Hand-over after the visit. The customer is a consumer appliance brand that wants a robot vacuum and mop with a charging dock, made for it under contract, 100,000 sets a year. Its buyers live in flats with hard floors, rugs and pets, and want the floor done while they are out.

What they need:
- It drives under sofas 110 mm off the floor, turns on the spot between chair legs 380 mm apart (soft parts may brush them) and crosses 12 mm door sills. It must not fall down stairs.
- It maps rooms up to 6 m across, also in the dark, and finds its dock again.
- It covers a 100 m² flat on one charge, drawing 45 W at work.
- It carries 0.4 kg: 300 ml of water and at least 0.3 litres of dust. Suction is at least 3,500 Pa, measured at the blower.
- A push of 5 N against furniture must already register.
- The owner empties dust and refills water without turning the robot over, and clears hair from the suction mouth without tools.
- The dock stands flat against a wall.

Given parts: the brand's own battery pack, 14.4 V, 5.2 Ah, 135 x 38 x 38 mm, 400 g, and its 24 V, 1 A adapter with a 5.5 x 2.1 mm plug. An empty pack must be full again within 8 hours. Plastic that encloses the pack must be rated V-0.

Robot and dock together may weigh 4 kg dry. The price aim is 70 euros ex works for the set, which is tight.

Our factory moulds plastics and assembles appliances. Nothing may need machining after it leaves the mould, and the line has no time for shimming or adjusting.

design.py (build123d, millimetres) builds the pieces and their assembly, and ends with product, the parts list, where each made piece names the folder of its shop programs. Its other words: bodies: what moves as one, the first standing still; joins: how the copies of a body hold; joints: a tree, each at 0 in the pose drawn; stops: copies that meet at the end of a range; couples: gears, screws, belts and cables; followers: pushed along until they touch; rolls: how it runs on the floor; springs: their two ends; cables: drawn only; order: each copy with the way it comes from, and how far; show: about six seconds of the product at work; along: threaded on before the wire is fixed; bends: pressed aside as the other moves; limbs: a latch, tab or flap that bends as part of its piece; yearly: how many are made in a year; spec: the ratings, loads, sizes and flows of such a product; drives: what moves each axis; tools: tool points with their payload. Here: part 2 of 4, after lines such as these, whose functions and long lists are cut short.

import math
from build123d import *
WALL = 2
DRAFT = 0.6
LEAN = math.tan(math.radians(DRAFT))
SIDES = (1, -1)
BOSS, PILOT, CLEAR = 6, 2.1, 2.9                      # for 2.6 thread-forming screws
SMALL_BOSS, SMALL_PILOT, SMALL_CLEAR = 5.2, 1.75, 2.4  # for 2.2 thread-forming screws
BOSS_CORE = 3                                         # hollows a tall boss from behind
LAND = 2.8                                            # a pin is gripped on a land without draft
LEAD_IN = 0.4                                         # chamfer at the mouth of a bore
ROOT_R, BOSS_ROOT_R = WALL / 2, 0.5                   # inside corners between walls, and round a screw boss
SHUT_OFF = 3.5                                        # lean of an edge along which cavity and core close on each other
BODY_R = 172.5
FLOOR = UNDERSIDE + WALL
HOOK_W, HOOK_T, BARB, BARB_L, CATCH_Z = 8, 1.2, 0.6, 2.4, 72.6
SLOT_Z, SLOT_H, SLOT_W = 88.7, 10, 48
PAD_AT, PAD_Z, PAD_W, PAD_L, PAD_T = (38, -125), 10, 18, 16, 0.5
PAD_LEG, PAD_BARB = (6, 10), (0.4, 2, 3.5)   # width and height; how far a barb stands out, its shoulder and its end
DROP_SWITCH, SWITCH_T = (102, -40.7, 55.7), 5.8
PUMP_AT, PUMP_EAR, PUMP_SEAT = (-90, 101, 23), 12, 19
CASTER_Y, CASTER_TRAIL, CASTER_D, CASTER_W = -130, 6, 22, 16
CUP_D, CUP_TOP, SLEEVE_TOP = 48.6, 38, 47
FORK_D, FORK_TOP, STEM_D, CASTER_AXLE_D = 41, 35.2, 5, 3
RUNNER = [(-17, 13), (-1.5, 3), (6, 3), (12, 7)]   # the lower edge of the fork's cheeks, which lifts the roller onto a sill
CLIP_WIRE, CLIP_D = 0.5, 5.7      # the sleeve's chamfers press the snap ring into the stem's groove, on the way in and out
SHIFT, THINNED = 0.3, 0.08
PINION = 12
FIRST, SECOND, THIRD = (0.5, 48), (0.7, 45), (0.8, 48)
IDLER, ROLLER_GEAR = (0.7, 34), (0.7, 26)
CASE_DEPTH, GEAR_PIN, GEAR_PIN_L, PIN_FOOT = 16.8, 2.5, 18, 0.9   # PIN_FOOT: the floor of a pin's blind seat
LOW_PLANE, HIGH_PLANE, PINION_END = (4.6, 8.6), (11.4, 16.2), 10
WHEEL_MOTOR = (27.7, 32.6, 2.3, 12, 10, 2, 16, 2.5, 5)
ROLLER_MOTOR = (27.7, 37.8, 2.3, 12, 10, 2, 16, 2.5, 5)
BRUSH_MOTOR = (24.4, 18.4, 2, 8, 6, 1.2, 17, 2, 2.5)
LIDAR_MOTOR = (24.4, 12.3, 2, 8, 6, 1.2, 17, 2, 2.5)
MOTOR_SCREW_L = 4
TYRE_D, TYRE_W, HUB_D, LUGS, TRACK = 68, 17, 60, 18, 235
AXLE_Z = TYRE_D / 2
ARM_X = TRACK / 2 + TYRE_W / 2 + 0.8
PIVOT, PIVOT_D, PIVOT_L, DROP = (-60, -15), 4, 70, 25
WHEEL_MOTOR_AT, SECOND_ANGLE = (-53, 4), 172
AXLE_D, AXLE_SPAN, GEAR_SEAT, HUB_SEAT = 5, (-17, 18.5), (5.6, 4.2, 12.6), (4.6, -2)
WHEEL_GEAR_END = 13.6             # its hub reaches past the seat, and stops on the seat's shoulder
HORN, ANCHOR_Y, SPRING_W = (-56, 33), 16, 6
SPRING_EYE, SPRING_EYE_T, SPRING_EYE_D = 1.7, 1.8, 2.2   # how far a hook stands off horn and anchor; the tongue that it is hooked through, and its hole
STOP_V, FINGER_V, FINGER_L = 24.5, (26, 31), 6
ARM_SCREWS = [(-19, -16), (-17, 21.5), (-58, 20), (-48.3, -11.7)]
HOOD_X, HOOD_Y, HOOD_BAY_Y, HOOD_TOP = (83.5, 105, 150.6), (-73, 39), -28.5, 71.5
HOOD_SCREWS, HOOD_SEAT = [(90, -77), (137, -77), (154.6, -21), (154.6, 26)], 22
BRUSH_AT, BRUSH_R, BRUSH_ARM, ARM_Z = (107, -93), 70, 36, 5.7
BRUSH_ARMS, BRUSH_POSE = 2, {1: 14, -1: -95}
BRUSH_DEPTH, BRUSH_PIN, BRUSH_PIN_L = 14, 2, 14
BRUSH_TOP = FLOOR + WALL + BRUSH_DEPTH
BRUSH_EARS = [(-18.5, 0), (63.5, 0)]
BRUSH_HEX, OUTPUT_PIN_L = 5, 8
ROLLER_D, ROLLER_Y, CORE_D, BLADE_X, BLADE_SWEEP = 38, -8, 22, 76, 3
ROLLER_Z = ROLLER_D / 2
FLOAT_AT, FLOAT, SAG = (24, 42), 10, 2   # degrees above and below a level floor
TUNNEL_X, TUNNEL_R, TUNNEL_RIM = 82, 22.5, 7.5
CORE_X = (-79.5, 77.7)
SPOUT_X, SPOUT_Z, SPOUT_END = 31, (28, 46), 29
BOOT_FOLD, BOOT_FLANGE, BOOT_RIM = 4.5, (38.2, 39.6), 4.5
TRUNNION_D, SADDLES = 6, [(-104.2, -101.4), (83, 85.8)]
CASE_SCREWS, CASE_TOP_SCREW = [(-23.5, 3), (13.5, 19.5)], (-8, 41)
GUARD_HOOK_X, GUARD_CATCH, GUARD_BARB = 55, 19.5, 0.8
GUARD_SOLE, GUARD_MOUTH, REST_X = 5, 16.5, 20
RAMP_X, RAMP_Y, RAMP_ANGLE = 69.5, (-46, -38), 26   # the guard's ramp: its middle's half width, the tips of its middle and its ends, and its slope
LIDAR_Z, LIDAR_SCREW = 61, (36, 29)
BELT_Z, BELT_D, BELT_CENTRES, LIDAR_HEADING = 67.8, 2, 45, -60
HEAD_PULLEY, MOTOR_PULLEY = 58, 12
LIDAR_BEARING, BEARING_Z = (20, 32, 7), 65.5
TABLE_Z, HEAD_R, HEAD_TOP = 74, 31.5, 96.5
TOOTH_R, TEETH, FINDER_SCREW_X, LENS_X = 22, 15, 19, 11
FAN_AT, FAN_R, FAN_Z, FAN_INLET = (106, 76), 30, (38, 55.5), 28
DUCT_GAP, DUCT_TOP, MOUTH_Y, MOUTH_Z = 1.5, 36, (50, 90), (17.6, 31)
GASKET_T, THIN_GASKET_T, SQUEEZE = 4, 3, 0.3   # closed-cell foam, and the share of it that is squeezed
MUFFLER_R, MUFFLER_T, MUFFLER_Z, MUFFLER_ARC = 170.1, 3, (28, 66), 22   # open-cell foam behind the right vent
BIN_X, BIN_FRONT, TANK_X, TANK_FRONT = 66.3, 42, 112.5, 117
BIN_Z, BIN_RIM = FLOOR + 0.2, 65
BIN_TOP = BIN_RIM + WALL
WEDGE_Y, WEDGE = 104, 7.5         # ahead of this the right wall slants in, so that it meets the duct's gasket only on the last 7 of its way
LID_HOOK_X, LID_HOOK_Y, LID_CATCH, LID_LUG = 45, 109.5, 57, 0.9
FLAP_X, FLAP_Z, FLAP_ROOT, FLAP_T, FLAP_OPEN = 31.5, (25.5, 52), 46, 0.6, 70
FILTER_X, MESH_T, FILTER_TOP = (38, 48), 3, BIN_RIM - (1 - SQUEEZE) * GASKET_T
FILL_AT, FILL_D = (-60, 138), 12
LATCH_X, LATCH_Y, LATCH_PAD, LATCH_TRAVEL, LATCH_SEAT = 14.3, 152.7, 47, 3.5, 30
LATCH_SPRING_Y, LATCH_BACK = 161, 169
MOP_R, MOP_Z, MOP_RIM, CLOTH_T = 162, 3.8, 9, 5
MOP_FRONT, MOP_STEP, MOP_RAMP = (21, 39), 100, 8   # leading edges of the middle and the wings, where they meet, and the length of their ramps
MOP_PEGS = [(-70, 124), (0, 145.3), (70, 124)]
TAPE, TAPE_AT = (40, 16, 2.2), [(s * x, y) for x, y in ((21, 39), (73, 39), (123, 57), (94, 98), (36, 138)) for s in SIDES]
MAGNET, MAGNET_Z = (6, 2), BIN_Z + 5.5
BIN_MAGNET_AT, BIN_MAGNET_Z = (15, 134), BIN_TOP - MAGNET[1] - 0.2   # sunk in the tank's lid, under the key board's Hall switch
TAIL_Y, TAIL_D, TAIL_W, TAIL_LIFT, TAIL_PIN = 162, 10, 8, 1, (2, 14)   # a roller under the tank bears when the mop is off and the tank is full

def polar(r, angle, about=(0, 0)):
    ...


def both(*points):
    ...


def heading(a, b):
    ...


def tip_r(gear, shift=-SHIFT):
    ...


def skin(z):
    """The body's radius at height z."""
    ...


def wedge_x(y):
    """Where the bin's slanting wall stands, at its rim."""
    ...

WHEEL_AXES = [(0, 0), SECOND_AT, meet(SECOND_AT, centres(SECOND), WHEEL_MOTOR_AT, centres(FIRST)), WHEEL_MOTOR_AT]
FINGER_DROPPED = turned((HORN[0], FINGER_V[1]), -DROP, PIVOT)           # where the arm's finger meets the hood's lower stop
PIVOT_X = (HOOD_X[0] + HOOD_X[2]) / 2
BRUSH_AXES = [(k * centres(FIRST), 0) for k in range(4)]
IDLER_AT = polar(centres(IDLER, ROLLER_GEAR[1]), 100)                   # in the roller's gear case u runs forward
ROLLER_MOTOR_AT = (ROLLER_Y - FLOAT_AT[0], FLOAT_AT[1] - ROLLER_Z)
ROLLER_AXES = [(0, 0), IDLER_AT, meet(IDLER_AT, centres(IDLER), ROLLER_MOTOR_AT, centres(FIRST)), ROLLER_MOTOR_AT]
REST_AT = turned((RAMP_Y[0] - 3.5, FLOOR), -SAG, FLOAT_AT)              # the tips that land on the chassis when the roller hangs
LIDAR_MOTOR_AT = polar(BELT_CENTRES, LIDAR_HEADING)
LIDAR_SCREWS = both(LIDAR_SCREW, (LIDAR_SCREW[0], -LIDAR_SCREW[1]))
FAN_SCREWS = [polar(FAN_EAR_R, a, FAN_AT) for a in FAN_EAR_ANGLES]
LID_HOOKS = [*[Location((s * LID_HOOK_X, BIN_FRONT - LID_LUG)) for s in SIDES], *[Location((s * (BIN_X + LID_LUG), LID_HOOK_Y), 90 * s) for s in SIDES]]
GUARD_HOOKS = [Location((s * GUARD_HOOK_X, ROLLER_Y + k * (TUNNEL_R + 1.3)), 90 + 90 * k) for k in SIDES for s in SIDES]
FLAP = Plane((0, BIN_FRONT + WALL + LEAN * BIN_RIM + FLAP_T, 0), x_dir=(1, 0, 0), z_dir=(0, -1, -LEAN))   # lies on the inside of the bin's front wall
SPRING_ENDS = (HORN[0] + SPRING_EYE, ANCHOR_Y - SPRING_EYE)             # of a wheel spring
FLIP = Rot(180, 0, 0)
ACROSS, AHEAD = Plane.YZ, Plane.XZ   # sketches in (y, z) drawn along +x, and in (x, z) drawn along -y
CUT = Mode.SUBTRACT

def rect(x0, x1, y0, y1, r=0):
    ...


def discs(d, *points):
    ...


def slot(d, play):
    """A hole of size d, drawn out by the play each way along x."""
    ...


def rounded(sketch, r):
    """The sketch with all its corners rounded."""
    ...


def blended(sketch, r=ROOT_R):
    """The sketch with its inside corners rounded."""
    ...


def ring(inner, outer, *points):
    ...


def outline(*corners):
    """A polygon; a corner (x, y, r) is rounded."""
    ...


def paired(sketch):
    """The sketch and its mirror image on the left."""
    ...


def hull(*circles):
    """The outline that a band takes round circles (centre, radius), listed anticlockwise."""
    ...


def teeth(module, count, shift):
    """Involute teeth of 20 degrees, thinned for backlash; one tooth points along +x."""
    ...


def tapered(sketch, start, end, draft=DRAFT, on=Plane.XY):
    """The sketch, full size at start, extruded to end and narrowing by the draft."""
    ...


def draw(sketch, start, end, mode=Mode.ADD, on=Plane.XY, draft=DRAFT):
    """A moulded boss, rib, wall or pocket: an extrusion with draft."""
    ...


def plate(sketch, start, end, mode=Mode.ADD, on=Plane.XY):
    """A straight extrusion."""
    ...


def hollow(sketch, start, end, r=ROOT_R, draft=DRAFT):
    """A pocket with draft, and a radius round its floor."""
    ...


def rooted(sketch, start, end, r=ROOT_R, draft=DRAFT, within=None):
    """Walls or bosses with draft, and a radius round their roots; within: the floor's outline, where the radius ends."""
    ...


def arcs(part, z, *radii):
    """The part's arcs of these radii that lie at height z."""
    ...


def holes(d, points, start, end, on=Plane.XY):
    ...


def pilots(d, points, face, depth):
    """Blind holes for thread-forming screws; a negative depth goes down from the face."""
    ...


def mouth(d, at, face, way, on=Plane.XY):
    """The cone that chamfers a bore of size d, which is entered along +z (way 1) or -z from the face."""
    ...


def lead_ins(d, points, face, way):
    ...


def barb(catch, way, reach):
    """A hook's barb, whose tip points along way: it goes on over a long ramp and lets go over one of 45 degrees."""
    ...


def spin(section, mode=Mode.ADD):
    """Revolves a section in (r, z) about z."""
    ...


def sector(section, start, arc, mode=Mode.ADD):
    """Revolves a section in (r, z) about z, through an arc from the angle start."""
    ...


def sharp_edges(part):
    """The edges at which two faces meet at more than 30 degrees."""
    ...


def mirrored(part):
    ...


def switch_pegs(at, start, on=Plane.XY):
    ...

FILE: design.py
def make_charging_pad():
    """Origin: the middle of its upper face. Two legs clip it to the chassis, bite into their slots with barbs, and take the lead."""
    with BuildPart() as pad:
        a, (wide, high) = PAD_W / 2, PAD_LEG
        plate(outline((-a, high), (-a, -PAD_T, 2 * PAD_T), (a, -PAD_T, 2 * PAD_T), (a, high), (a - PAD_T, high), (a - PAD_T, 0, PAD_T),
                      (PAD_T - a, 0, PAD_T), (PAD_T - a, high)), -wide / 2, wide / 2, on=AHEAD)
        plate(rect(1.5 - a, a - 1.5, -PAD_L / 2, PAD_L / 2, 1.5), -PAD_T, 0)
        out, shoulder, end = PAD_BARB
        for s in SIDES:
            plate(outline(*both((wide / 2, end))[::-1], *both((wide / 2 + out, shoulder))), s * a, s * (a - PAD_T), on=ACROSS)
    return pad.part


# ======== Caster

CASTER_CHEEK = CASTER_W / 2 + 3.5


def caster_axle_pins():
    return [tapered(discs(CASTER_AXLE_D - 0.04, (CASTER_TRAIL, CASTER_D / 2)), s * 40, s * (CASTER_W / 2 - 1), 0, ACROSS)[0] for s in SIDES]


def make_caster_fork():
    with BuildPart() as fork:
        draw(discs(FORK_D), FLOOR + 1, FORK_TOP)
        fillet(fork.edges().group_by(Axis.Z)[-1], 3)
        draw(discs(FORK_D - 4), FLOOR + 1, FORK_TOP - 2.4, CUT)
        draw(paired(rect(CASTER_W / 2 + 0.3, CASTER_CHEEK, -FORK_D, RUNNER[-1][0])) & discs(FORK_D - 2), FORK_TOP - 2.4, 0)
        plate(outline((-FORK_D / 2, RUNNER[0][1]), *RUNNER, (RUNNER[-1][0], -1), (-FORK_D / 2, -1)), -FORK_D, FORK_D, CUT, ACROSS)
        draw(discs(9.5), FORK_TOP - 2.4, FORK_TOP - 10)
        holes(STEM_D - 0.04, [(0, 0)], FORK_TOP - 10, FORK_TOP)
        lead_ins(STEM_D, [(0, 0)], FORK_TOP - 10, 1)
        add(caster_axle_pins(), mode=CUT)
    return fork.part


def make_caster_roller():
    with BuildPart() as roller:
        a, r, bore = CASTER_W / 2, CASTER_D / 2, CASTER_AXLE_D / 2 + 0.1
        with BuildSketch() as section:
            with BuildLine():
                ThreePointArc((r - 1.5, -a), (r, 0), (r - 1.5, a))
                Polyline((r - 1.5, a), (bore, a), (bore, -a), (r - 1.5, -a))
            make_face()
        spin(section.sketch)
        for s in SIDES:
            draw(ring(7, CASTER_D - 6.5), s * a, s * 1.2, CUT)
    return roller.part


def caster_axle_profile():
    """Knurled under its head, where it is pressed into the fork."""
    r, end = CASTER_AXLE_D / 2, CASTER_CHEEK - 0.2
    return [(0, -end - 1), (r + 0.7, -end - 1), (r + 1, -end - 0.7), (r + 1, -end), (r, -end), (r, end - 0.3), (r - 0.3, end), (0, end)]


def make_caster_axle():
    with BuildPart() as axle:
        spin(outline(*caster_axle_profile()))
    return axle.part


STEM_SPAN, STEM_GROOVE = (FORK_TOP - 10, SLEEVE_TOP + 2.6), (STEM_D - 2 * CLIP_WIRE, SLEEVE_TOP - 0.2, SLEEVE_TOP + CLIP_WIRE - 0.05)


def stem_profile():
    """Knurled where it is pressed into the fork, up to its head."""
    (z0, z1), r = STEM_SPAN, STEM_D / 2
    return [(0, z0 - 1.6), (3.7, z0 - 1.6), (4, z0 - 1.3), (4, z0), (r, z0), (r, z1 - 0.4), (r - 0.4, z1), (0, z1)]


def make_caster_stem():
    with BuildPart() as stem:
        spin(outline(*stem_profile()))
        plate(ring(STEM_GROOVE[0], STEM_D + 1), *STEM_GROOVE[1:], CUT)                               # for the snap ring
    return stem.part


# ======== Gears and gear cases; z counts from the face that the motor seats on

def gear_wheel(gear, start, end, hub_d, shift=-SHIFT):
    """A toothed rim on a web, cored from both faces."""
    plate(teeth(*gear, shift), start, end)
    deep, rim_d = (end - start - WALL) / 2, 2 * tip_r(gear, shift) - 4.5 * gear[0] - 3.2
    if deep > 0.5 and rim_d > hub_d + 2.5:
        draw(ring(hub_d, rim_d), start, start + deep, CUT, draft=3)
        draw(ring(hub_d, rim_d), end, end - deep, CUT, draft=3)


def motor_pinion(start, end, motor):
    """It is pressed on until its cap stops on the shaft's end."""
    with BuildPart() as pinion:
        shaft_d, shaft_end = motor[2:4]
        plate(teeth(FIRST[0], PINION, SHIFT), start, end)
        draw(discs(4.8), end, shaft_end + 1)
        holes(shaft_d - 0.04, [(0, 0)], start, shaft_end)
        holes(1.2, [(0, 0)], shaft_end, shaft_end + 1)
        lead_ins(shaft_d - 0.04, [(0, 0)], start, 1)
    return pinion.part


def make_motor_pinion():
    return motor_pinion(LOW_PLANE[0] - 0.2, PINION_END, WHEEL_MOTOR)


def make_first_gear():
    with BuildPart() as gear:
        gear_wheel(FIRST, *LOW_PLANE, 10.6)
        plate(teeth(SECOND[0], PINION, SHIFT), LOW_PLANE[1], HIGH_PLANE[1])
        holes(GEAR_PIN + 0.1, [(0, 0)], 0, CASE_DEPTH)
        lead_ins(GEAR_PIN + 0.1, [(0, 0)], LOW_PLANE[0], 1)
    return gear.part


def make_second_gear():
    with BuildPart() as gear:
        gear_wheel(SECOND, *HIGH_PLANE, 12)
        plate(teeth(THIRD[0], PINION, SHIFT), LOW_PLANE[0] - 1, HIGH_PLANE[0])
        holes(GEAR_PIN + 0.1, [(0, 0)], 0, CASE_DEPTH)
        lead_ins(GEAR_PIN + 0.1, [(0, 0)], LOW_PLANE[0] - 1, 1)
    return gear.part


def make_wheel_gear():
    with BuildPart() as gear:
        d, start, end = GEAR_SEAT
        gear_wheel(THIRD, start, HIGH_PLANE[0] - 0.6, 11)
        plate(discs(10), HIGH_PLANE[0] - 0.6, WHEEL_GEAR_END)
        bore, neck = d / 2 - 0.025, AXLE_D / 2 + 0.05
        spin(outline((0, start), (bore + LEAD_IN, start), (bore, start + LEAD_IN), (bore, end - 0.55), (neck, end - 0.12), (neck, WHEEL_GEAR_END), (0, WHEEL_GEAR_END)), CUT)
    return gear.part


def motor_screws(motor, at):
    return [(at[0] + s * motor[6] / 2, at[1]) for s in SIDES]


def screw_seat(motor):
    """The wall under a motor screw's head, which leaves one diameter of thread in the motor."""
    return MOTOR_SCREW_L - motor[7]


def motor_seat(motor, at):
    """The holes of a motor's face: its boss and two screws."""
    boss, thread, screws = motor[4], motor[7], motor_screws(motor, at)
    holes(boss + 0.1, [at], 0, WALL)
    holes(thread + 0.25, screws, 0, WALL)
    if screw_seat(motor) < WALL:
        plate(hull(*[(screw, thread + 0.2) for screw in screws]), screw_seat(motor), WALL, CUT)


def case_outline(circles, grow):
    return hull(*[(centre, r + grow) for centre, r in circles])


def gear_case(circles, depth, bosses, boss_d):
    draw(case_outline(circles, 0.7 + WALL), 0, depth)
    hollow(case_outline(circles, 0.8), depth, WALL)
    if bosses:
        draw(discs(boss_d, *bosses), 0, depth)


def pin_bosses(axes, ends, pin, tight=0.03):
    """Bosses that hold the gear pins in blind seats and bear the gears' faces."""
    for axis, end in zip(axes, ends):
        draw(discs(2.2 * pin, axis), WALL, end)
        holes(pin - tight, [axis], PIN_FOOT, end)
        if end > 2 * LAND:
            draw(discs(pin + 0.18, axis), end, PIN_FOOT + LAND, CUT)
        lead_ins(pin, [axis], end, -1)


PIN_CAP = 2 * PIN_FOOT + GEAR_PIN_L + 0.2


def pin_caps(axes):
    """The cover's seats, which steady the pins and shut them in."""
    plate(discs(2.2 * GEAR_PIN, *axes), HIGH_PLANE[1] + 0.2, PIN_CAP)
    holes(GEAR_PIN + 0.05, axes, HIGH_PLANE[1], PIN_FOOT + GEAR_PIN_L + 0.1)
    lead_ins(GEAR_PIN + 0.05, axes, HIGH_PLANE[1] + 0.2, 1)


def cover_pilots(points):
    pilots(SMALL_PILOT, points, CASE_DEPTH, -6)
    draw(discs(BOSS_CORE - 0.6, *points), 0, CASE_DEPTH - 7.5, CUT)


# ======== Wheel modules

ARM_CIRCLES = [((0, 0), tip_r(THIRD)), (WHEEL_AXES[2], tip_r(FIRST)), (WHEEL_MOTOR_AT, 11.8)]


def spring_eye():
    """A tongue that a wheel spring's hook goes through; the spring's end lies at the origin, and it pulls along +x."""
    root = -SPRING_EYE - 0.5
    return outline((root, -3.6), (0, -3.6), (0, -2.3), (2.3, -2.3, 1), (2.3, 2.3, 1), (root, 2.3)) - discs(SPRING_EYE_D, (WHEEL_SPRING[0] - SPRING_EYE_D / 2, 0))


def make_right_arm_case():
    with BuildPart() as case:
        gear_case(ARM_CIRCLES, CASE_DEPTH, ARM_SCREWS, BOSS)
        draw(rect(-4, 4, STOP_V - 3, STOP_V), 0, CASE_DEPTH)                                         # upper stop
        draw(rect(HORN[0] - 4.4, HORN[0], 21.5, HORN[1] + 2.4, 1), 0, SPRING_W + 2)                    # the horn, which the spring pulls
        plate(Pos(SPRING_ENDS[0], HORN[1]) * spring_eye(), SPRING_W - SPRING_EYE_T / 2, SPRING_W + SPRING_EYE_T / 2)
        plate(outline((HORN[0] - 9, 11), (HORN[0] + 14, 17), (HORN[0] - 1, HORN[1] - 4), (HORN[0] - 3.4, HORN[1] - 4)), 0, WALL)   # its gusset
        draw(rect(HORN[0] - 4.4, HORN[0], *FINGER_V), 0, -FINGER_L)                                  # lower stop
        web = hull((PIVOT, 4.1), (WHEEL_MOTOR_AT, 13))                                               # braces the pivot
        plate(web, 0, WALL)
        draw(web - hull((PIVOT, 2.3), (WHEEL_MOTOR_AT, 11.2)) - case_outline(ARM_CIRCLES, 1.6), 0, CASE_DEPTH - 1)
        outer_end = HOOD_X[2] - WALL - 0.3 - ARM_X
        draw(discs(8.4, PIVOT), 0, outer_end)
        draw(discs(8.4, PIVOT), 0, -14)
        draw(discs(PIVOT_D + 0.4, PIVOT), -14, 4, CUT, draft=0.5)
        draw(discs(PIVOT_D + 0.4, PIVOT), 22, 4, CUT, draft=0.5)
        lead_ins(PIVOT_D + 0.4, [PIVOT], outer_end, -1)
        pin_bosses(WHEEL_AXES[1:3], (LOW_PLANE[0] - 1.2, LOW_PLANE[0] - 0.2), GEAR_PIN)
        motor_seat(WHEEL_MOTOR, WHEEL_MOTOR_AT)
        holes(8.96, [(0, 0)], 0, WALL)                                                               # sintered bush 5 x 9
        lead_ins(8.96, [(0, 0)], WALL, -1)
        cover_pilots(ARM_SCREWS)
    return case.part


def make_left_arm_case():
    return mirrored(make_right_arm_case())


def make_right_arm_cover():
    with BuildPart() as cover:
        plate(case_outline(ARM_CIRCLES, 0.5 + WALL) + discs(BOSS - 0.4, *ARM_SCREWS), CASE_DEPTH, CASE_DEPTH + WALL)
        plate(discs(13), CASE_DEPTH - 1, CASE_DEPTH)
        pin_caps(WHEEL_AXES[1:3])
        holes(8.96, [(0, 0)], CASE_DEPTH - 1, CASE_DEPTH + WALL)
        lead_ins(8.96, [(0, 0)], CASE_DEPTH - 1, 1)
        holes(SMALL_CLEAR, ARM_SCREWS, CASE_DEPTH, CASE_DEPTH + WALL)
    return cover.part


def make_left_arm_cover():
    return mirrored(make_right_arm_cover())


def axle_profile():
    """Both seats are knurled."""
    (z0, z1), (seat, a, b), (tail, c), r = AXLE_SPAN, GEAR_SEAT, HUB_SEAT, AXLE_D / 2 - 0.02
    return [(0, z0), (tail / 2 - 0.4, z0), (tail / 2, z0 + 0.4), (tail / 2, c - 0.4), (r, c), (r, a), (seat / 2, a + 0.6), (seat / 2, b - 0.6), (r, b),
            (r, z1 - 0.4), (r - 0.4, z1), (0, z1)]


def make_wheel_axle():
    with BuildPart() as axle:
        spin(outline(*axle_profile()))
    return axle.part


def make_wheel_hub():
    with BuildPart() as hub:
        plate(discs(HUB_D - 1), -1, 1)
        for s in SIDES:
            draw(ring(HUB_D - 4.4, HUB_D), 0, s * TYRE_W / 2)
            draw(discs(9.5), 0, s * (TYRE_W / 2 - 0.6))
            with PolarLocations(0, 6):
                draw(rect(4, HUB_D / 2 - 1.5, -0.7, 0.7), 0, s * (TYRE_W / 2 - 2.5))
        holes(HUB_SEAT[0] - 0.03, [(0, 0)], -TYRE_W / 2, TYRE_W / 2)
        for s in SIDES:
            lead_ins(HUB_SEAT[0], [(0, 0)], s * (TYRE_W / 2 - 0.6), -s)
    return hub.part


def make_tyre():
    with BuildPart() as tyre:
        for s in SIDES:                                                   # two rows of lugs, half a pitch apart
            with BuildSketch() as tread:
                with PolarLocations(TYRE_D / 2, LUGS, start_angle=90 + s * 90 / LUGS):
                    Rectangle(8, 8)
                Circle(TYRE_D / 2, mode=Mode.INTERSECT)
                Circle(TYRE_D / 2 - 1.6)
            draw(tread.sketch, 0, s * TYRE_W / 2)
        for s in SIDES:
            draw(discs(HUB_D), 0, s * TYRE_W / 2, CUT)
    return tyre.part


def hood_pins():
    """They form the pivot pin's two seats, and the lead-in of the outer one."""
    at, d = (PIVOT[0], AXLE_Z + PIVOT[1]), PIVOT_D - 0.04
    outer, inner = [tapered(discs(d, at), PIVOT_X + s * 60, PIVOT_X + s * (HOOD_X[2] - PIVOT_X - 3.5), 0, ACROSS)[0] for s in SIDES]
    face = HOOD_X[2] - LEAN * (at[1] + PIVOT_D - FLOOR)
    return [outer.fuse(mouth(d, at, face, -1, ACROSS), *tapered(discs(d + 2 * LEAD_IN, at), face, PIVOT_X + 60, 0, ACROSS)), inner]


def hood_openings():
    """The notch for the leads and the drop switch, and the window that the spring goes in by, down to its eye."""
    (x, y, z), spring = DROP_SWITCH, ARM_X + SPRING_W
    return [*tapered(rect(x - 14, x + 8.5, HOOD_Y[0] - 5, y + 1), HOOD_TOP, z - 3.5, SHUT_OFF),
            *tapered(rect(spring - 4.6, spring + 4.6, HORN[0] - 6, ANCHOR_Y + 0.2), HOOD_TOP, AXLE_Z + HORN[1] + SPRING_EYE_T / 2, SHUT_OFF)]


def hood_ears(grow=0):
    with BuildSketch() as sketch:
        for x, y in HOOD_SCREWS:
            root = (x, HOOD_Y[0] - 1) if y < HOOD_Y[0] else (HOOD_X[2] + 1, y)
            add(hull(((x, y), 3.4 + grow), (root, 3.4 + grow)))
    return sketch.sketch


def hood_slides():
    """The pins, and the slide that comes in through the leads' notch to form the switch's pegs."""
    x, y, z = DROP_SWITCH
    return hood_pins() + tapered(rect(x - 5, x + 5, -120, y + 0.7), z - 2, HOOD_TOP + 2, 0)


def hood_body(inset):
    (x0, x1, x2), (y0, y1), i = HOOD_X, HOOD_Y, inset
    with BuildPart() as body:
        draw(outline((x0 + i, y0 + i), (x2 - i, y0 + i, 8 - i), (x2 - i, y1 - i), (x1 + i, y1 - i), (x1 + i, HOOD_BAY_Y - i, ROOT_R + i), (x0 + i, HOOD_BAY_Y - i)),
             FLOOR, HOOD_TOP - 0.9 * i)
        fillet(body.edges().filter_by(Axis.X).group_by(Axis.Z)[-1].sort_by(Axis.Y)[-1], 16 - i)
        if inset == WALL:
            fillet([edge for edge in sharp_edges(body.part) if edge.center().Z > FLOOR + 1], ROOT_R)
    return body.part


def hood_core():
    """The core as far as the middle of the walls, and its tapered fingers under the ears."""
    return [hood_body(WALL / 2), *tapered(hood_ears(0.6), FLOOR, HOOD_SEAT, SHUT_OFF)]


def make_right_wheel_hood():
    outer, inner = hood_body(0), hood_body(WALL)
    with BuildPart() as hood:
        add(outer)
        plate(hood_ears(), HOOD_SEAT, HOOD_SEAT + WALL)
        add([inner, *hood_openings()], mode=CUT)
        x = ARM_X + SPRING_W
        draw(rect(x - 4.2, x + 4.2, ANCHOR_Y - 0.06, ANCHOR_Y + 3), HOOD_TOP - 1, AXLE_Z + HORN[1] - 4)
        z = AXLE_Z + HORN[1]
        plate(Location((x, SPRING_ENDS[1]), -90) * spring_eye(), z - SPRING_EYE_T / 2, z + SPRING_EYE_T / 2)
        roof = HOOD_TOP - 0.9 * WALL
        rooted(rect(ARM_X + 12, HOOD_X[2] - 1.5, -1.4, 1.4), roof, AXLE_Z + STOP_V - 0.12, BOSS_ROOT_R)   # upper stop
        y, z = FINGER_DROPPED[0] - 0.12, AXLE_Z + FINGER_DROPPED[1]                                  # lower stop, tied to the bay's wall
        rooted(blended(rect(ARM_X - 4, ARM_X - 1, y, HOOD_BAY_Y - 0.7) + rect(HOOD_X[1] + 1, ARM_X - 1, HOOD_BAY_Y - 2.5, HOOD_BAY_Y - 0.7)), roof, z - 3, BOSS_ROOT_R)
        x, y, z = DROP_SWITCH                                                                        # the switch sits on two pegs
        draw(blended(rect(x - 5.5, x + 5.5, y - 0.16, y + 2.2) + rect(x - 0.8, x + 0.8, y + 1, HOOD_BAY_Y - 1.5)), HOOD_TOP, z - 2.5)
        switch_pegs((x, z), -y - 0.1, AHEAD)
        holes(CLEAR, HOOD_SCREWS, HOOD_SEAT, HOOD_SEAT + WALL)
        add(hood_pins(), mode=CUT)
    return hood.part


def make_left_wheel_hood():
    return mirrored(make_right_wheel_hood())


# ======== Side brushes

BRUSH_CIRCLES = [(BRUSH_AXES[0], tip_r(FIRST)), (BRUSH_AXES[3], tip_r(FIRST))]
BRUSH_PLANE, BRUSH_RISE, BRUSH_FACE = 4, 3.3, 2.6     # first gear plane, step to the next, tooth width
BRUSH_SHAFT_END = BRUSH_TOP - ARM_Z - 0.5
OUTPUT_PIN_FOOT = BRUSH_PLANE + 2 * BRUSH_RISE - 0.2 - OUTPUT_PIN_L / 2


def make_brush_case():
    with BuildPart() as case:
        gear_case(BRUSH_CIRCLES, BRUSH_DEPTH, [], BOSS)
        for ear, (centre, _) in zip(BRUSH_EARS, BRUSH_CIRCLES):
            plate(hull((ear, 3.4), (centre, 3.4)), 0, WALL)
        pin_bosses(BRUSH_AXES[1:3], [BRUSH_PLANE + k * BRUSH_RISE - 0.2 for k in (1, 0)], BRUSH_PIN)
        shoulder = OUTPUT_PIN_FOOT + OUTPUT_PIN_L / 2                                                # the output gear's post
        draw(discs(4.6), WALL, shoulder)
        holes(BRUSH_PIN + 0.1, [(0, 0)], OUTPUT_PIN_FOOT, shoulder)
        lead_ins(BRUSH_PIN + 0.1, [(0, 0)], shoulder, -1)
        draw(discs(1.8), 0, OUTPUT_PIN_FOOT - 1.4, CUT)
        motor_seat(BRUSH_MOTOR, BRUSH_AXES[3])
        holes(CLEAR, BRUSH_EARS, 0, WALL)
    return case.part


def make_brush_cover():
    with BuildPart() as cover:
        plate(case_outline(BRUSH_CIRCLES, 0.5 + WALL), BRUSH_DEPTH, BRUSH_DEPTH + WALL)
        plate(discs(12.6), BRUSH_DEPTH + WALL, BRUSH_DEPTH + 2 * WALL)                               # pilots in the chassis
        plate(discs(10), BRUSH_DEPTH - 0.6, BRUSH_DEPTH)
        for k, axis in enumerate(BRUSH_AXES[2:0:-1], 1):
            face = BRUSH_PLANE + k * BRUSH_RISE + BRUSH_FACE + 0.4
            draw(discs(2.2 * BRUSH_PIN, axis), BRUSH_DEPTH, face)
            lead_ins(BRUSH_PIN, [axis], face, 1)
        holes(BRUSH_PIN - 0.03, BRUSH_AXES[1:3], 0, PIN_FOOT + BRUSH_PIN_L + 0.1)
        draw(discs(7.2), BRUSH_DEPTH - 0.6, BRUSH_DEPTH + 2 * WALL, CUT)                             # the output's plain bush
    return cover.part


def make_brush_pinion():
    return motor_pinion(BRUSH_PLANE - 0.2, BRUSH_MOTOR[3] - 0.2, BRUSH_MOTOR)


def make_brush_gear():
    with BuildPart() as gear:
        gear_wheel(FIRST, 0, BRUSH_FACE, 8)
        plate(teeth(FIRST[0], PINION, SHIFT), BRUSH_FACE, BRUSH_RISE + BRUSH_FACE + 0.2)
        holes(BRUSH_PIN + 0.1, [(0, 0)], 0, 2 * BRUSH_RISE)
    return gear.part


def hexagon(across):
    with BuildSketch() as sketch:
        RegularPolygon(across / 2, 6, major_radius=False)
    return sketch.sketch


def make_brush_output_gear():
    with BuildPart() as gear:
        start, shoulder = BRUSH_PLANE + 2 * BRUSH_RISE, BRUSH_SHAFT_END - 3
        gear_wheel(FIRST, start, start + BRUSH_FACE, 8)
        draw(discs(7), start + BRUSH_FACE, shoulder)
        plate(hexagon(BRUSH_HEX), shoulder, BRUSH_SHAFT_END)
        holes(BRUSH_PIN + 0.1, [(0, 0)], start, OUTPUT_PIN_FOOT + OUTPUT_PIN_L + 0.4)
        holes(SMALL_PILOT, [(0, 0)], BRUSH_SHAFT_END - 6.5, BRUSH_SHAFT_END)
    return gear.part


# Sections of a tuft: radius, width, thickness and height
TUFT_ROWS = [(BRUSH_ARM - 8, 3.4, 1.8, ARM_Z), (BRUSH_ARM + 1, 3.4, 1.8, ARM_Z), (BRUSH_ARM + 12, 5.5, 1.7, 2.9), (BRUSH_ARM + 23, 8.5, 1.5, 0.75), (BRUSH_R - 0.5, 12, 1.3, 0.65)]


def make_bristle_tuft():
    """A flat bundle of nylon bristles that fans out."""
    with BuildPart() as tuft:
        loft([ACROSS.offset(x) * rect(-wide / 2, wide / 2, z - thick / 2, z + thick / 2) for x, wide, thick, z in TUFT_ROWS], ruled=True)
        for s in (-1, 0, 1):                                              # partings between the strands
            plate(outline((BRUSH_ARM + 14, s * 1.5), (BRUSH_R, s * 3 - 0.25), (BRUSH_R, s * 3 + 0.25)), -1, 8, CUT)
    return tuft.part


def make_side_brush():
    tuft = make_bristle_tuft()
    with BuildPart() as brush:
        top = ARM_Z + 3.5
        spin(outline((0, ARM_Z - 1.2), (3, ARM_Z - 1.2), (3, ARM_Z - 3), (8, ARM_Z - 3), (11, ARM_Z), (9, top), (0, top)))
        with PolarLocations(0, BRUSH_ARMS):
            plate(outline((8, -4), (BRUSH_ARM, -2.8), (BRUSH_ARM, 2.8), (8, 4)), ARM_Z - 1.9, ARM_Z + 1.9)
            add(tuft, mode=CUT)
        plate(hexagon(BRUSH_HEX + 0.08), ARM_Z + 0.5, top, CUT)
        holes(SMALL_CLEAR, [(0, 0)], 0, top)
    return brush.part


def make_felt_washer():
    with BuildPart() as washer:
        plate(ring(7, 14), 0, 3)
    return washer.part


# ======== Roller module

ROLLER_CIRCLES = [((0, 0), tip_r(ROLLER_GEAR, SHIFT)), (IDLER_AT, tip_r(IDLER)), (ROLLER_AXES[2], tip_r(FIRST)), (ROLLER_MOTOR_AT, 11.8)]
CASE_LUGS = [(ROLLER_Y - u, ROLLER_Z + v) for u, v in CASE_SCREWS]
DOG_D = 14.6
BLADE_END = BLADE_X - 4

BLADE_LINE = [(-BLADE_X, -BLADE_SWEEP), (0, BLADE_SWEEP), (BLADE_END, -BLADE_SWEEP)]   # a chevron whose ends lead, and sweep dirt toward the throat


def spout_face(grow=0):
    return rect(-SPOUT_X - grow, SPOUT_X + grow, SPOUT_Z[0] - grow, SPOUT_Z[1] + grow, 5 + grow)


def spout_core():
    return tapered(spout_face(0.3 - WALL), -SPOUT_END - 25, -4, on=AHEAD)


def tunnel_pins():
    """What the left slide forms: the dog's hole and the gear case's two screw holes."""
    return [*tapered(discs(DOG_D + 1, (ROLLER_Y, ROLLER_Z)), -TUNNEL_X - 1, 3.5 - TUNNEL_X, 0, ACROSS),
            *tapered(discs(PILOT, *CASE_LUGS), -TUNNEL_X - 1, 8 - TUNNEL_X, 0, ACROSS)]


def arch(r):
    with BuildSketch() as sketch:
        with BuildLine():
            a, b, flare = polar(r, DRAFT, (ROLLER_Y, ROLLER_Z)), polar(r, 180 - DRAFT, (ROLLER_Y, ROLLER_Z)), 0.13
            ThreePointArc(a, (ROLLER_Y, ROLLER_Z + r), b)
            Polyline(b, (b[0] - flare, TUNNEL_RIM), (a[0] + flare, TUNNEL_RIM), a)
        make_face()
    return sketch.sketch


def make_roller_housing():
    with BuildPart() as housing:
        front, back = ROLLER_Y - TUNNEL_R, ROLLER_Y + TUNNEL_R
        plate(arch(TUNNEL_R), -TUNNEL_X, TUNNEL_X, on=ACROSS)
        draw(rect(-SPOUT_X - 1.5, SPOUT_X + 1.5, ROLLER_Y - 2, back + 0.6), TUNNEL_RIM, SPOUT_Z[1] + 1)   # throat
        fillet(housing.edges().group_by(Axis.Z)[-1].sort_by(Axis.Y)[0], 4)
        draw(spout_face(), -back, -SPOUT_END, on=AHEAD)
        for y, z in CASE_LUGS:
            draw(rect(-TUNNEL_X - 1, 9.5 - TUNNEL_X, y - 3.2, y + 3.2), TUNNEL_RIM if y > back else ROLLER_Z, z + 3)
        draw(rect(TUNNEL_X - 2.6, TUNNEL_X + 1, back - 4, FLOAT_AT[0] + 5), FLOOR + 3, FLOAT_AT[1] + 5)   # ear
        draw(paired(rect(REST_X - 3, REST_X + 3, REST_AT[0], front + 1)), REST_AT[1], REST_AT[1] + 3)     # lower stop
        draw(paired(rect(GUARD_HOOK_X - 6, GUARD_HOOK_X + 6, front - 1.2, back + 1.2)), GUARD_CATCH - 2.5, GUARD_CATCH)
        plate(rect(-TUNNEL_X, TUNNEL_X, -60, 60), 0, 60, Mode.INTERSECT)
        plate(discs(TRUNNION_D, FLOAT_AT), TUNNEL_X, SADDLES[1][1] + 1, on=ACROSS)
        with BuildPart(mode=CUT) as tunnel:
            plate(arch(TUNNEL_R - WALL), -TUNNEL_X, TUNNEL_X, on=ACROSS)
            draw(rect(1.8 - TUNNEL_X, TUNNEL_X - 1.8, -60, 60), TUNNEL_RIM, 60, Mode.INTERSECT)
            fillet([edge for edge in sharp_edges(tunnel.part) if edge.center().Z > TUNNEL_RIM + 1], BOSS_ROOT_R)
        hollow(rect(0.4 - SPOUT_X, SPOUT_X - 0.4, ROLLER_Y + 0.4, back - 1.5, 1.6), TUNNEL_RIM, SPOUT_Z[1] - 1.4)
        half = CORE_D / 2 + 0.45                                                                          # takes the end cap, and lets the core pass
        draw(rect(TUNNEL_X - 4, TUNNEL_X + 1, ROLLER_Y - half, ROLLER_Y + half), TUNNEL_RIM, ROLLER_Z + half - 0.15, CUT)
        y, z = CASE_LUGS[0]
        draw(rect(1.8 - TUNNEL_X, 7.7 - TUNNEL_X, y - 0.9, y + 1.5), TUNNEL_RIM, z - 3, CUT)               # cores the rear lug
        add(spout_core() + tunnel_pins(), mode=CUT)
    return housing.part


def make_roller_gear_case():
    with BuildPart() as case:
        gear_case(ROLLER_CIRCLES, CASE_DEPTH, CASE_SCREWS + [CASE_TOP_SCREW], BOSS)
        draw(discs(DOG_D + 4.4), WALL, HIGH_PLANE[0] - 1)
        plate(discs(DOG_D + 2.1), HIGH_PLANE[0] - 1, HIGH_PLANE[0] - 0.2)                            # thrust face
        pin_bosses(ROLLER_AXES[1:3], (HIGH_PLANE[0] - 0.2, LOW_PLANE[0] - 0.2), GEAR_PIN, 0.02)
        draw(discs(DOG_D + 0.48), HIGH_PLANE[0], 0, CUT)
        motor_seat(ROLLER_MOTOR, ROLLER_MOTOR_AT)
        draw(discs(CLEAR + 0.3, *CASE_SCREWS), CASE_DEPTH, 0, CUT)
        cover_pilots([CASE_TOP_SCREW])
    return case.part


def make_roller_gear_cover():
    with BuildPart() as cover:
        top = CASE_DEPTH + WALL
        plate(case_outline(ROLLER_CIRCLES, 0.5 + WALL) + discs(BOSS - 0.4, *CASE_SCREWS, CASE_TOP_SCREW), CASE_DEPTH, top)
        plate(discs(10), HIGH_PLANE[1] + 0.2, CASE_DEPTH)
        pin_caps(ROLLER_AXES[1:3])
        with Locations(Location(IDLER_AT, heading(*ROLLER_AXES[1:3]))):                              # the idler's seat is a slot toward the other pin
            plate(slot(GEAR_PIN + 0.05, 0.2), HIGH_PLANE[1], PIN_FOOT + GEAR_PIN_L + 0.1, CUT)
        draw(discs(TRUNNION_D, ROLLER_MOTOR_AT), top, -SADDLES[0][0] - TUNNEL_X + 0.3)
        holes(2.6, [ROLLER_MOTOR_AT], CASE_DEPTH, top + 5)
        holes(6.2, [(0, 0)], HIGH_PLANE[1], top)
        holes(CLEAR, CASE_SCREWS, CASE_DEPTH, top)
        holes(SMALL_CLEAR, [CASE_TOP_SCREW], CASE_DEPTH, top)
    return cover.part


def make_idler_gear():
    with BuildPart() as gear:
        gear_wheel(IDLER, *HIGH_PLANE, 6.5)
        holes(GEAR_PIN + 0.1, [(0, 0)], *HIGH_PLANE)
    return gear.part


def make_roller_gear():
    with BuildPart() as gear:
        gear_wheel(ROLLER_GEAR, *HIGH_PLANE, 20, SHIFT)
        draw(discs(DOG_D + 0.23), HIGH_PLANE[0], -9.5)
        plate(discs(6), HIGH_PLANE[1], CASE_DEPTH + WALL)
        draw(discs(DOG_D - 4.4), -9.5, HIGH_PLANE[1] - 2.4, CUT)
        holes(2.6, [(0, 0)], HIGH_PLANE[0], CASE_DEPTH + WALL)
        draw(rect(-10, 10, -1, 1), -9.5, -2, CUT)                                                    # takes the core's keys
    return gear.part


def blade_plan(thick):
    return outline(*[(x, y - thick / 2) for x, y in BLADE_LINE], *[(x, y + thick / 2) for x, y in BLADE_LINE[::-1]])


def core_pins():
    left = tapered(discs(DOG_D + 0.3) - paired(rect(5, 10, -0.7, 0.7)), CORE_X[0], -1, on=ACROSS)
    right = tapered(discs(14.8), CORE_X[1] - 4, 1, on=ACROSS)[0].fuse(tapered(discs(16.22), CORE_X[1], CORE_X[1] - 5, on=ACROSS)[0])   # bearing 688
    return left[0], right


def make_roller_core():
    with BuildPart() as core:
        plate(discs(CORE_D) & rect(0.35 - CORE_D / 2, CORE_D / 2 - 0.35, -20, 20), *CORE_X, on=ACROSS)   # flats for the bristle strips
        with Locations(Location(), FLIP):
            plate(blade_plan(1.9), CORE_D / 2 - 2, CORE_D / 2, CUT)
        add(list(core_pins()), mode=CUT)
    return core.part


def make_roller_blade():
    with BuildPart() as blade:
        plate(blade_plan(1.8), CORE_D / 2 - 2, ROLLER_D / 2)
        plate(discs(ROLLER_D - 0.2), *CORE_X, Mode.INTERSECT, ACROSS)
    return blade.part


def make_roller_end_cap():
    """z runs outward from the roller's end."""
    with BuildPart() as cap:
        r, sole = CORE_D / 2, TUNNEL_RIM - ROLLER_Z
        draw(rect(-r - 0.05, r + 0.05, sole, r + 0.2), 0.5, 5.2)
        draw(rect(1.8 - r, r - 1.8, sole + 1.8, r - 1.6), 5.2, 2.2, CUT)
        plate(discs(10), 0, 0.5)
        draw(discs(7.9), 0, -5)                                                                     # bearing 688
        draw(discs(4.2), 2.2, -5, CUT)
    return cap.part


def make_roller_guard():
    with BuildPart() as guard:
        front, back, sole = ROLLER_Y - TUNNEL_R - 1.3, ROLLER_Y + TUNNEL_R + 1.3, GUARD_SOLE
        foot, slope = ROLLER_Y - TUNNEL_R, math.tan(math.radians(RAMP_ANGLE))
        rise = lambda y: sole + slope * (foot - y)                                                   # a sill lifts the module, up to a friction of 0.55
        tip, knee = RAMP_Y[0], front - HOOK_T - 0.3
        plate(outline((tip, rise(tip)), (foot, sole), (back + 0.2, sole), (back + 2.2, sole + 1.2), (back + 2.2, TUNNEL_RIM), (knee, TUNNEL_RIM), (knee - 0.2, rise(knee) + WALL), (tip, rise(tip) + WALL)),
              0.3 - TUNNEL_X, TUNNEL_X + 0.7, on=ACROSS)
        plate(paired(rect(RAMP_X, 100, -60, RAMP_Y[1])), sole, 20, CUT)
        plate(rect(-BLADE_X - 1, BLADE_X + 1, ROLLER_Y - GUARD_MOUTH, ROLLER_Y + GUARD_MOUTH, 2), sole, TUNNEL_RIM, CUT)
        plate(rect(TUNNEL_X - 2, TUNNEL_X + 2.7, ROLLER_Y - 6, ROLLER_Y + 6), sole, TUNNEL_RIM)      # a lug keeps the roller on its dog
        draw(rect(TUNNEL_X + 1.1, TUNNEL_X + 2.7, ROLLER_Y - 6, ROLLER_Y + 6), TUNNEL_RIM, TUNNEL_RIM + 3)
        with Locations(*GUARD_HOOKS):
            draw(rect(-HOOK_W / 2, HOOK_W / 2, -HOOK_T, 0), TUNNEL_RIM, GUARD_CATCH + BARB_L, draft=0.5)
            plate(barb(GUARD_CATCH, 1, GUARD_BARB), 1 - HOOK_W / 2, HOOK_W / 2 - 1, on=ACROSS)
            plate(rect(0.2 - HOOK_W / 2, HOOK_W / 2 - 0.2, 0, 1.6), sole, TUNNEL_RIM, CUT)
    return guard.part


def make_guard_lip():
    """Shuts the gap to the floor behind the roller, and scoops up what it sweeps back."""
    with BuildPart() as lip:
        y, under = ROLLER_Y + GUARD_MOUTH + 0.2, GUARD_SOLE - 1
        plate(outline((y, GUARD_SOLE), (y, 0.3), (y + 1, 0.3), (y + 1.3, under, 0.8), (y + 5, under), (y + 5, GUARD_SOLE)), -BLADE_X, BLADE_X, on=ACROSS)
    return lip.part


def boot_face(grow):
    return Pos(0, -sum(SPOUT_Z) / 2) * spout_face(grow)


def boot_body(wall):
    """z is the robot's y. The sleeve is stretched over the spout, and the fold follows the floating roller."""
    rows = [(SPOUT_END - 7, 0), (SPOUT_END + 0.5, 0), (SPOUT_END + 3.5, BOOT_FOLD), (SPOUT_END + 6.5, 0), (BOOT_FLANGE[1], 0)]
    return loft([Plane.XY.offset(z) * boot_face(flare + wall - 0.55) for z, flare in rows], ruled=True, mode=Mode.PRIVATE)


def make_suction_boot():
    outer, inner = boot_body(1.7), boot_body(0)
    with BuildPart() as boot:
        add(outer)
        plate(boot_face(BOOT_RIM), *BOOT_FLANGE)
        add(inner, mode=CUT)
    return boot.part


def make_inlet_gasket():
    with BuildPart() as gasket:
        plate(boot_face(BOOT_RIM) - boot_face(-0.5), 0, GASKET_T)
    return gasket.part


# ======== Lidar

def make_lidar_base():
    with BuildPart() as base:
        top, (bore, _, wide) = LIDAR_Z + WALL, LIDAR_BEARING
        with BuildSketch() as plan:
            add(hull(((0, 0), 37), (LIDAR_MOTOR_AT, 14)))
            for at in LIDAR_SCREWS:
                add(hull(((0, 0), 8), (at, 4)))
        plate(plan.sketch, LIDAR_Z, top)
        plate(ring(66, 69) - discs(30, LIDAR_MOTOR_AT), top, top + 2.5)
        draw(discs(bore + 3), top, BEARING_Z, draft=2)
        draw(discs(bore - 0.1), BEARING_Z, BEARING_Z + wide - 2.5)                                  # bearing 6804; carries the fixed coil
        draw(discs(bore - 2.5), LIDAR_Z, BEARING_Z - 1, CUT, draft=2)
        draw(discs(15), BEARING_Z - 1, BEARING_Z + wide, CUT, draft=2)
        holes(3, [(-TOOTH_R, 0)], LIDAR_Z, top)                                                      # the slot sensor's lead
        with Locations((0, 0, LIDAR_Z)):
            motor_seat(LIDAR_MOTOR, LIDAR_MOTOR_AT)
        holes(CLEAR, LIDAR_SCREWS, LIDAR_Z, top)
    return base.part


def belt_groove(pitch_d):
    r = pitch_d / 2 - BELT_D / 2
    spin(outline((r, BELT_Z - 0.6), (r + 2.5, BELT_Z - 2.04), (r + 2.5, BELT_Z + 2.04), (r, BELT_Z + 0.6)), CUT)


def make_lidar_turntable():
    with BuildPart() as table:
        top, (_, seat, wide) = TABLE_Z + WALL, LIDAR_BEARING
        plate(discs(2 * HEAD_R), TABLE_Z, top)
        draw(ring(2 * HEAD_R - 6.4, 2 * HEAD_R - 3.3), top, top + 2.5, draft=1.5)                    # centres the hood
        draw(discs(seat + 4.6), TABLE_Z, BEARING_Z + 1.5, draft=2)
        draw(discs(seat + 0.22), BEARING_Z + 1.5, BEARING_Z + wide, CUT)                             # bearing 6804
        hollow(discs(seat - 3), BEARING_Z + wide, TABLE_Z, draft=2)
        draw(ring(HEAD_PULLEY - 6, HEAD_PULLEY + 1), TABLE_Z, BEARING_Z)
        belt_groove(HEAD_PULLEY)
        fillet(arcs(table, top, HEAD_R - 3.2) + arcs(table, TABLE_Z, HEAD_PULLEY / 2 + 0.5, HEAD_PULLEY / 2 - 3, seat / 2 + 2.3), ROOT_R)
        for k in range(TEETH):                                                                       # the narrow tooth marks the zero
            half = 2.2 if k else 1.1
            draw(rect(TOOTH_R - 0.6, TOOTH_R + 0.6, -half, half).rotate(Axis.Z, 360 / TEETH * k), TABLE_Z, BEARING_Z + 2.5)
        draw(discs(SMALL_BOSS, *both((FINDER_SCREW_X, 0))), top, top + 5)
        pilots(SMALL_PILOT, both((FINDER_SCREW_X, 0)), top + 5, -6)
        holes(6, [(0, 0)], TABLE_Z, top)                                                             # optical link
    return table.part


def lens_pins():
    return tapered(discs(9, *both((LENS_X, SLOT_Z))), 60, 22, on=AHEAD)


def make_lidar_hood():
    with BuildPart() as hood:
        foot, r = TABLE_Z + WALL, HEAD_R - LEAN * (HEAD_TOP - TABLE_Z - WALL)
        spin(outline((HEAD_R - 1.6, foot), (HEAD_R, foot), (r, HEAD_TOP, 2), (0, HEAD_TOP), (0, HEAD_TOP - 1.6), (r - 1.57, HEAD_TOP - 1.6, 0.8), (HEAD_R - 1.6, foot + 3)))
        add(lens_pins(), mode=CUT)
    return hood.part


def make_lidar_pulley():
    with BuildPart() as pulley:
        plate(discs(MOTOR_PULLEY + 1), BELT_Z - 2.6, BELT_Z + 2.4)
        belt_groove(MOTOR_PULLEY)
        plate(ring(5, 7.4), BELT_Z - 0.4, BELT_Z + 2.4, CUT)
        holes(LIDAR_MOTOR[2] - 0.04, [(0, 0)], BELT_Z - 3, LIDAR_Z + LIDAR_MOTOR[3])                 # stops on the shaft's end
        holes(1.2, [(0, 0)], BELT_Z, BELT_Z + 3)
        lead_ins(LIDAR_MOTOR[2] - 0.04, [(0, 0)], BELT_Z - 2.6, 1)
    return pulley.part


# ======== Air and water

def duct_outline(inset):
    i = inset
    face = lambda y: (wedge_x(y) + DUCT_GAP + i, y)
    return rounded(outline(face(BIN_FRONT + i), (147 - i, BIN_FRONT + i), (147 - i, 80), (124.5 - i / 2, 112.2 - i), (85 + i, 112.2 - i), (85 + i, 99.5 - i), face(99.5 - i)), 1.5)


def duct_mouth():
    return tapered(rect(*MOUTH_Y, *MOUTH_Z, 1), BIN_X - 20, BIN_X + 3, on=ACROSS)


def make_fan_duct():
    with BuildPart() as duct:
        draw(duct_outline(0) + discs(BOSS + 1 + 2 * WALL, FAN_SCREWS[0]), FLOOR, DUCT_TOP)
        hollow(duct_outline(WALL), FLOOR, DUCT_TOP - WALL)
        draw(discs(BOSS + 1, FAN_SCREWS[0]), FLOOR, DUCT_TOP - WALL, CUT)                            # clears the chassis' boss
        add(duct_mouth(), mode=CUT)
        holes(FAN_INLET, [FAN_AT], DUCT_TOP - WALL, DUCT_TOP)
        holes(CLEAR, FAN_SCREWS, DUCT_TOP - WALL, DUCT_TOP)
    return duct.part


def make_duct_gasket():
    with BuildPart() as gasket:
        half = (MOUTH_Y[1] - MOUTH_Y[0]) / 2
        plate(rect(-half - 5, half + 5, FLOOR, DUCT_TOP, 1) - rect(-half, half, *MOUTH_Z, 1), 0, THIN_GASKET_T)
    return gasket.part


def make_fan_gasket():
    with BuildPart() as gasket:
        plate(ring(FAN_INLET + 1, FAN_INLET + 13), 0, THIN_GASKET_T)
    return gasket.part


def make_exhaust_foam():
    """Open-cell foam, stuck by its edges behind the vent. It has ten times the area of the blower's outlet; with the vent it costs 0.4 kPa at 8 litres a second."""
    with BuildPart() as foam:
        sector(rect(MUFFLER_R - MUFFLER_T, MUFFLER_R, *MUFFLER_Z), 0, MUFFLER_ARC)
    return foam.part


def tank_outline(inset):
    return discs(2 * (skin(BIN_RIM) - inset)) & rect(inset - TANK_X, TANK_X - inset, TANK_FRONT + inset, 190)


def latch_pocket(grow):
    return rect(-LATCH_X - grow, LATCH_X + grow, LATCH_Y - grow, 190)


def dust_box(inset, back, r):
    """The dust chamber's outline, whose right wall is a wedge."""
    i, front = inset, BIN_FRONT + inset
    return outline((i - BIN_X, front, r), (wedge_x(front) - i, front, r), (BIN_X - i, WEDGE_Y), (BIN_X - i, back, r), (i - BIN_X, back, r))


def dust_chamber(inset=0):
    return dust_box(WALL + inset, TANK_FRONT - inset, 2 - min(inset, 0))


def water_chamber(inset=0):
    return offset(rounded(tank_outline(WALL) - latch_pocket(2.4), 2), -inset, mode=Mode.PRIVATE)


def thumb_opening():
    """Its sill stops the latch."""
    return tapered(rect(-11.5, 11.5, LATCH_SPRING_Y, BODY_R + 1.5), BIN_RIM, LATCH_PAD - LATCH_TRAVEL, SHUT_OFF)


def bin_cores():
    """What the slides form: the dirt inlet with the valve's port, and the air outlet."""
    front = [*tapered(Pos(0, -1.5) * spout_face(-1.5), 0, -BIN_FRONT - 4, on=AHEAD), *tapered(discs(9.6, PUMP_AT[::2]), -TANK_FRONT + 76, -TANK_FRONT - 4, on=AHEAD)]
    return front, tapered(rect(MOUTH_Y[0] + 11, MOUTH_Y[1] + 0.7, FLOOR + 3.3, MOUTH_Z[1] + 0.7, 2), TANK_X + 20, wedge_x(MOUTH_Y[0]) - WALL, on=ACROSS)


def make_bin():
    with BuildPart() as box:
        floor = BIN_Z + WALL
        with BuildSketch() as plan:
            add(tank_outline(0) + dust_box(0, TANK_FRONT + 8, 3))
            fillet([plan.vertices().sort_by_distance((s * BIN_X, TANK_FRONT, 0))[0] for s in SIDES], ROOT_R)
        draw(plan.sketch, BIN_RIM, BIN_Z)
        fillet(box.edges().group_by(Axis.Z)[0].sort_by(Axis.Y)[-1], ROOT_R + WALL)                   # the tank's wall keeps its thickness round the corner
        with Locations(*LID_HOOKS):                                                                  # lugs for the lid's hooks
            draw(rect(-HOOK_W / 2, HOOK_W / 2, 0.1, LID_LUG + 0.8), BIN_RIM, LID_CATCH)
        hollow(dust_chamber(), BIN_RIM, floor)
        hollow(water_chamber(), BIN_RIM, floor)
        hollow(rounded(tank_outline(WALL) & latch_pocket(0.6), 1.6), BIN_RIM, floor)
        add(thumb_opening(), mode=CUT)
        x, y = 0, LATCH_SPRING_Y
        draw(rect(-4, 4, y - 1, y + 1) + rect(-1, 1, y - 4, y + 4), floor, LATCH_SEAT)
        plate(discs(4.2, (x, y)) & (rect(-4, 4, y - 0.8, y + 0.8) + rect(-0.8, 0.8, y - 4, y + 4)), LATCH_SEAT, LATCH_SEAT + 3)
        for x in (FILTER_X[0] - MESH_T - 2.2, FILTER_X[1] + THIN_GASKET_T):                          # the filters' guides
            draw(rect(x, x + 2.2, BIN_FRONT + 1, BIN_FRONT + 6) + rect(x, x + 2.2, TANK_FRONT - 4, TANK_FRONT + 1), floor, BIN_RIM - GASKET_T - 0.1)
        backs = [(x, y, BIN_RIM / 2) for x in (FILTER_X[0] - MESH_T - 2.2, FILTER_X[1] + THIN_GASKET_T + 2.2) for y in (BIN_FRONT + WALL, TANK_FRONT)]
        fillet([box.edges().sort_by_distance(at)[0] for at in backs], ROOT_R - 0.2)                  # on their other side frame and gasket seat in the corner
        rooted(discs(12.6, *MOP_PEGS), floor, MAGNET_Z + MAGNET[1] + 1.8, within=tank_outline(1))    # sockets for the mop's pegs, each under a magnet
        draw(discs(9, *MOP_PEGS), BIN_Z, MAGNET_Z, CUT)
        holes(MAGNET[0] + 0.15, MOP_PEGS, MAGNET_Z, MAGNET_Z + MAGNET[1])
        front, side = bin_cores()
        add(front + side, mode=CUT)
    return box.part


def lid_window(inset=0):
    """The lid's gasket lies round this, and all over the filters and their clean side."""
    return dust_chamber((1 - SQUEEZE) * GASKET_T + inset) & rect(-BIN_X, FILTER_X[0] - MESH_T - inset, BIN_FRONT, TANK_FRONT)


def make_lid_gasket():
    with BuildPart() as gasket:
        plate(dust_chamber(-SQUEEZE * GASKET_T) - lid_window(), 0, GASKET_T)
    return gasket.part


def make_filter_gasket():
    """In (y, z); it is squeezed against the chamber's floor and walls."""
    with BuildPart() as gasket:
        wide, over = 3.1, 0.8
        y0, y1, z0, lean = BIN_FRONT + WALL - over, TANK_FRONT + over, BIN_Z + WALL - over, LEAN * (BIN_RIM - BIN_Z - WALL)
        rim = lambda i: outline((y0 + lean + i, z0 + i, ROOT_R + over), (y1 - lean - i, z0 + i, ROOT_R + over), (y1 - i, FILTER_TOP - i), (y0 + i, FILTER_TOP - i))
        plate(rim(0) - rim(wide), 0, THIN_GASKET_T)
    return gasket.part


def make_bin_lid():
    with BuildPart() as lid:
        plate(dust_box(0, TANK_FRONT - 0.2, 1), BIN_RIM, BIN_TOP)
        with Locations(*LID_HOOKS):                                                                  # each holds 10 N, and the gasket pushes with 15 in all
            plate(rect(-HOOK_W / 2 - 2, HOOK_W / 2 + 2, -HOOK_T, 2), BIN_RIM, BIN_TOP)
            draw(rect(-HOOK_W / 2, HOOK_W / 2, -HOOK_T, 0), BIN_RIM, LID_CATCH - BARB_L)
            plate(barb(LID_CATCH, -1, GUARD_BARB), 1 - HOOK_W / 2, HOOK_W / 2 - 1, on=ACROSS)
            plate(rect(0.2 - HOOK_W / 2, HOOK_W / 2 - 0.2, 0, 1.4), BIN_RIM, BIN_TOP, CUT)
        draw(lid_window() - lid_window(1.4), BIN_RIM, BIN_RIM - GASKET_T)                            # backs the gasket
        plate(rect(-12, 12, BIN_FRONT - 1.5, BIN_FRONT + 1, 1), BIN_RIM + 0.5, BIN_TOP)              # tab to lift it by
    return lid.part


def make_inlet_flap():
    """Stuck on above the inlet. The air lifts it, and it falls shut when the blower stops."""
    with BuildPart() as flap:
        plate(rect(-FLAP_X, FLAP_X, *FLAP_Z, 3), 0, FLAP_T, on=FLAP)
    return flap.part


def make_tank_lid():
    with BuildPart() as lid:
        plate(tank_outline(0), BIN_RIM, BIN_TOP)                                                     # welded on a land of the full wall all round
        plate(water_chamber(0.1) - water_chamber(1.5), BIN_RIM - 1.5, BIN_RIM)
        plate(discs(FILL_D + 11, FILL_AT), BIN_RIM - 1.6, BIN_RIM)
        holes(FILL_D + 8, [FILL_AT], BIN_TOP - 1.6, BIN_TOP)
        holes(FILL_D, [FILL_AT], BIN_RIM - 1.6, BIN_TOP)
        plate(discs(MAGNET[0] + 3.6, BIN_MAGNET_AT), BIN_MAGNET_Z - 1.6, BIN_RIM)                    # a dry seat for the bin's magnet
        holes(MAGNET[0] + 0.15, [BIN_MAGNET_AT], BIN_MAGNET_Z, BIN_TOP)
        plate(paired(rect(10, LATCH_X + 0.4, LATCH_SPRING_Y + 1.5, LATCH_BACK + 0.2)), BIN_RIM, BIN_TOP, CUT)   # the latch's teeth
    return lid.part


def make_fill_plug():
    """Origin: under its flange. The pinhole lets air in as the tank empties."""
    with BuildPart() as plug:
        r = FILL_D / 2
        spin(outline((0.7, 1.5), (r + 3.5, 1.5), (r + 3.5, 0), (r + 0.2, 0), (r + 0.2, -4), (r - 0.6, -5), (r - 1.6, -5), (r - 1.6, 0), (0.7, 0)))
    return plug.part


def make_bin_latch():
    with BuildPart() as latch:
        back, pad = LATCH_BACK, LATCH_PAD + WALL
        plan = outline((-LATCH_X, LATCH_Y, 3), (LATCH_X, LATCH_Y, 3), (LATCH_X, back, 0.6), (-LATCH_X, back, 0.6))
        tip, tooth = BIN_TOP + 3, LATCH_SPRING_Y + 2
        draw(plan, LATCH_PAD, LATCH_PAD - 7)
        draw(plan, LATCH_PAD, tip)
        hollow(rect(WALL - 0.1 - LATCH_X, LATCH_X - WALL + 0.1, LATCH_Y + WALL - 0.1, back + 6, 1.5), LATCH_PAD - 7, LATCH_PAD)
        hollow(rect(-10.8, 10.8, LATCH_Y + WALL - 0.2, back + 6, 1.5), tip, pad)
        plate(rect(-9.5, 9.5, back - 1, skin(LATCH_PAD) - 0.8), LATCH_PAD, pad)                      # the thumb pad's lip
        plate(outline((LATCH_Y, BIN_RIM), (tooth, BIN_RIM), (tooth + 0.05, BIN_TOP), (back - 1.2, tip), (LATCH_Y, tip)), -LATCH_X, LATCH_X, CUT, ACROSS)   # leaves two teeth
        plate(discs(4.2, (0, LATCH_SPRING_Y)), LATCH_PAD - 3, LATCH_PAD)
    return latch.part


def mop_outline(inset=0, back=0):
    """back: how far the leading edges are set back. The notch takes the tail roller."""
    (middle, wings), i, notch = MOP_FRONT, inset, TAIL_PIN[1] / 2 + 2 + inset
    return (discs(2 * (MOP_R - i)) & (rect(i - MOP_STEP, MOP_STEP - i, middle + back, 190) + rect(-190, 190, wings + back, 190))) - rect(-notch, notch, TAIL_Y - 8.5 - i, 190, 3)


def tape_seats(grow):
    with BuildSketch() as sketch:
        with Locations(*TAPE_AT):
            Rectangle(TAPE[0] + 2 * grow, TAPE[1] + 2 * grow)
    return sketch.sketch
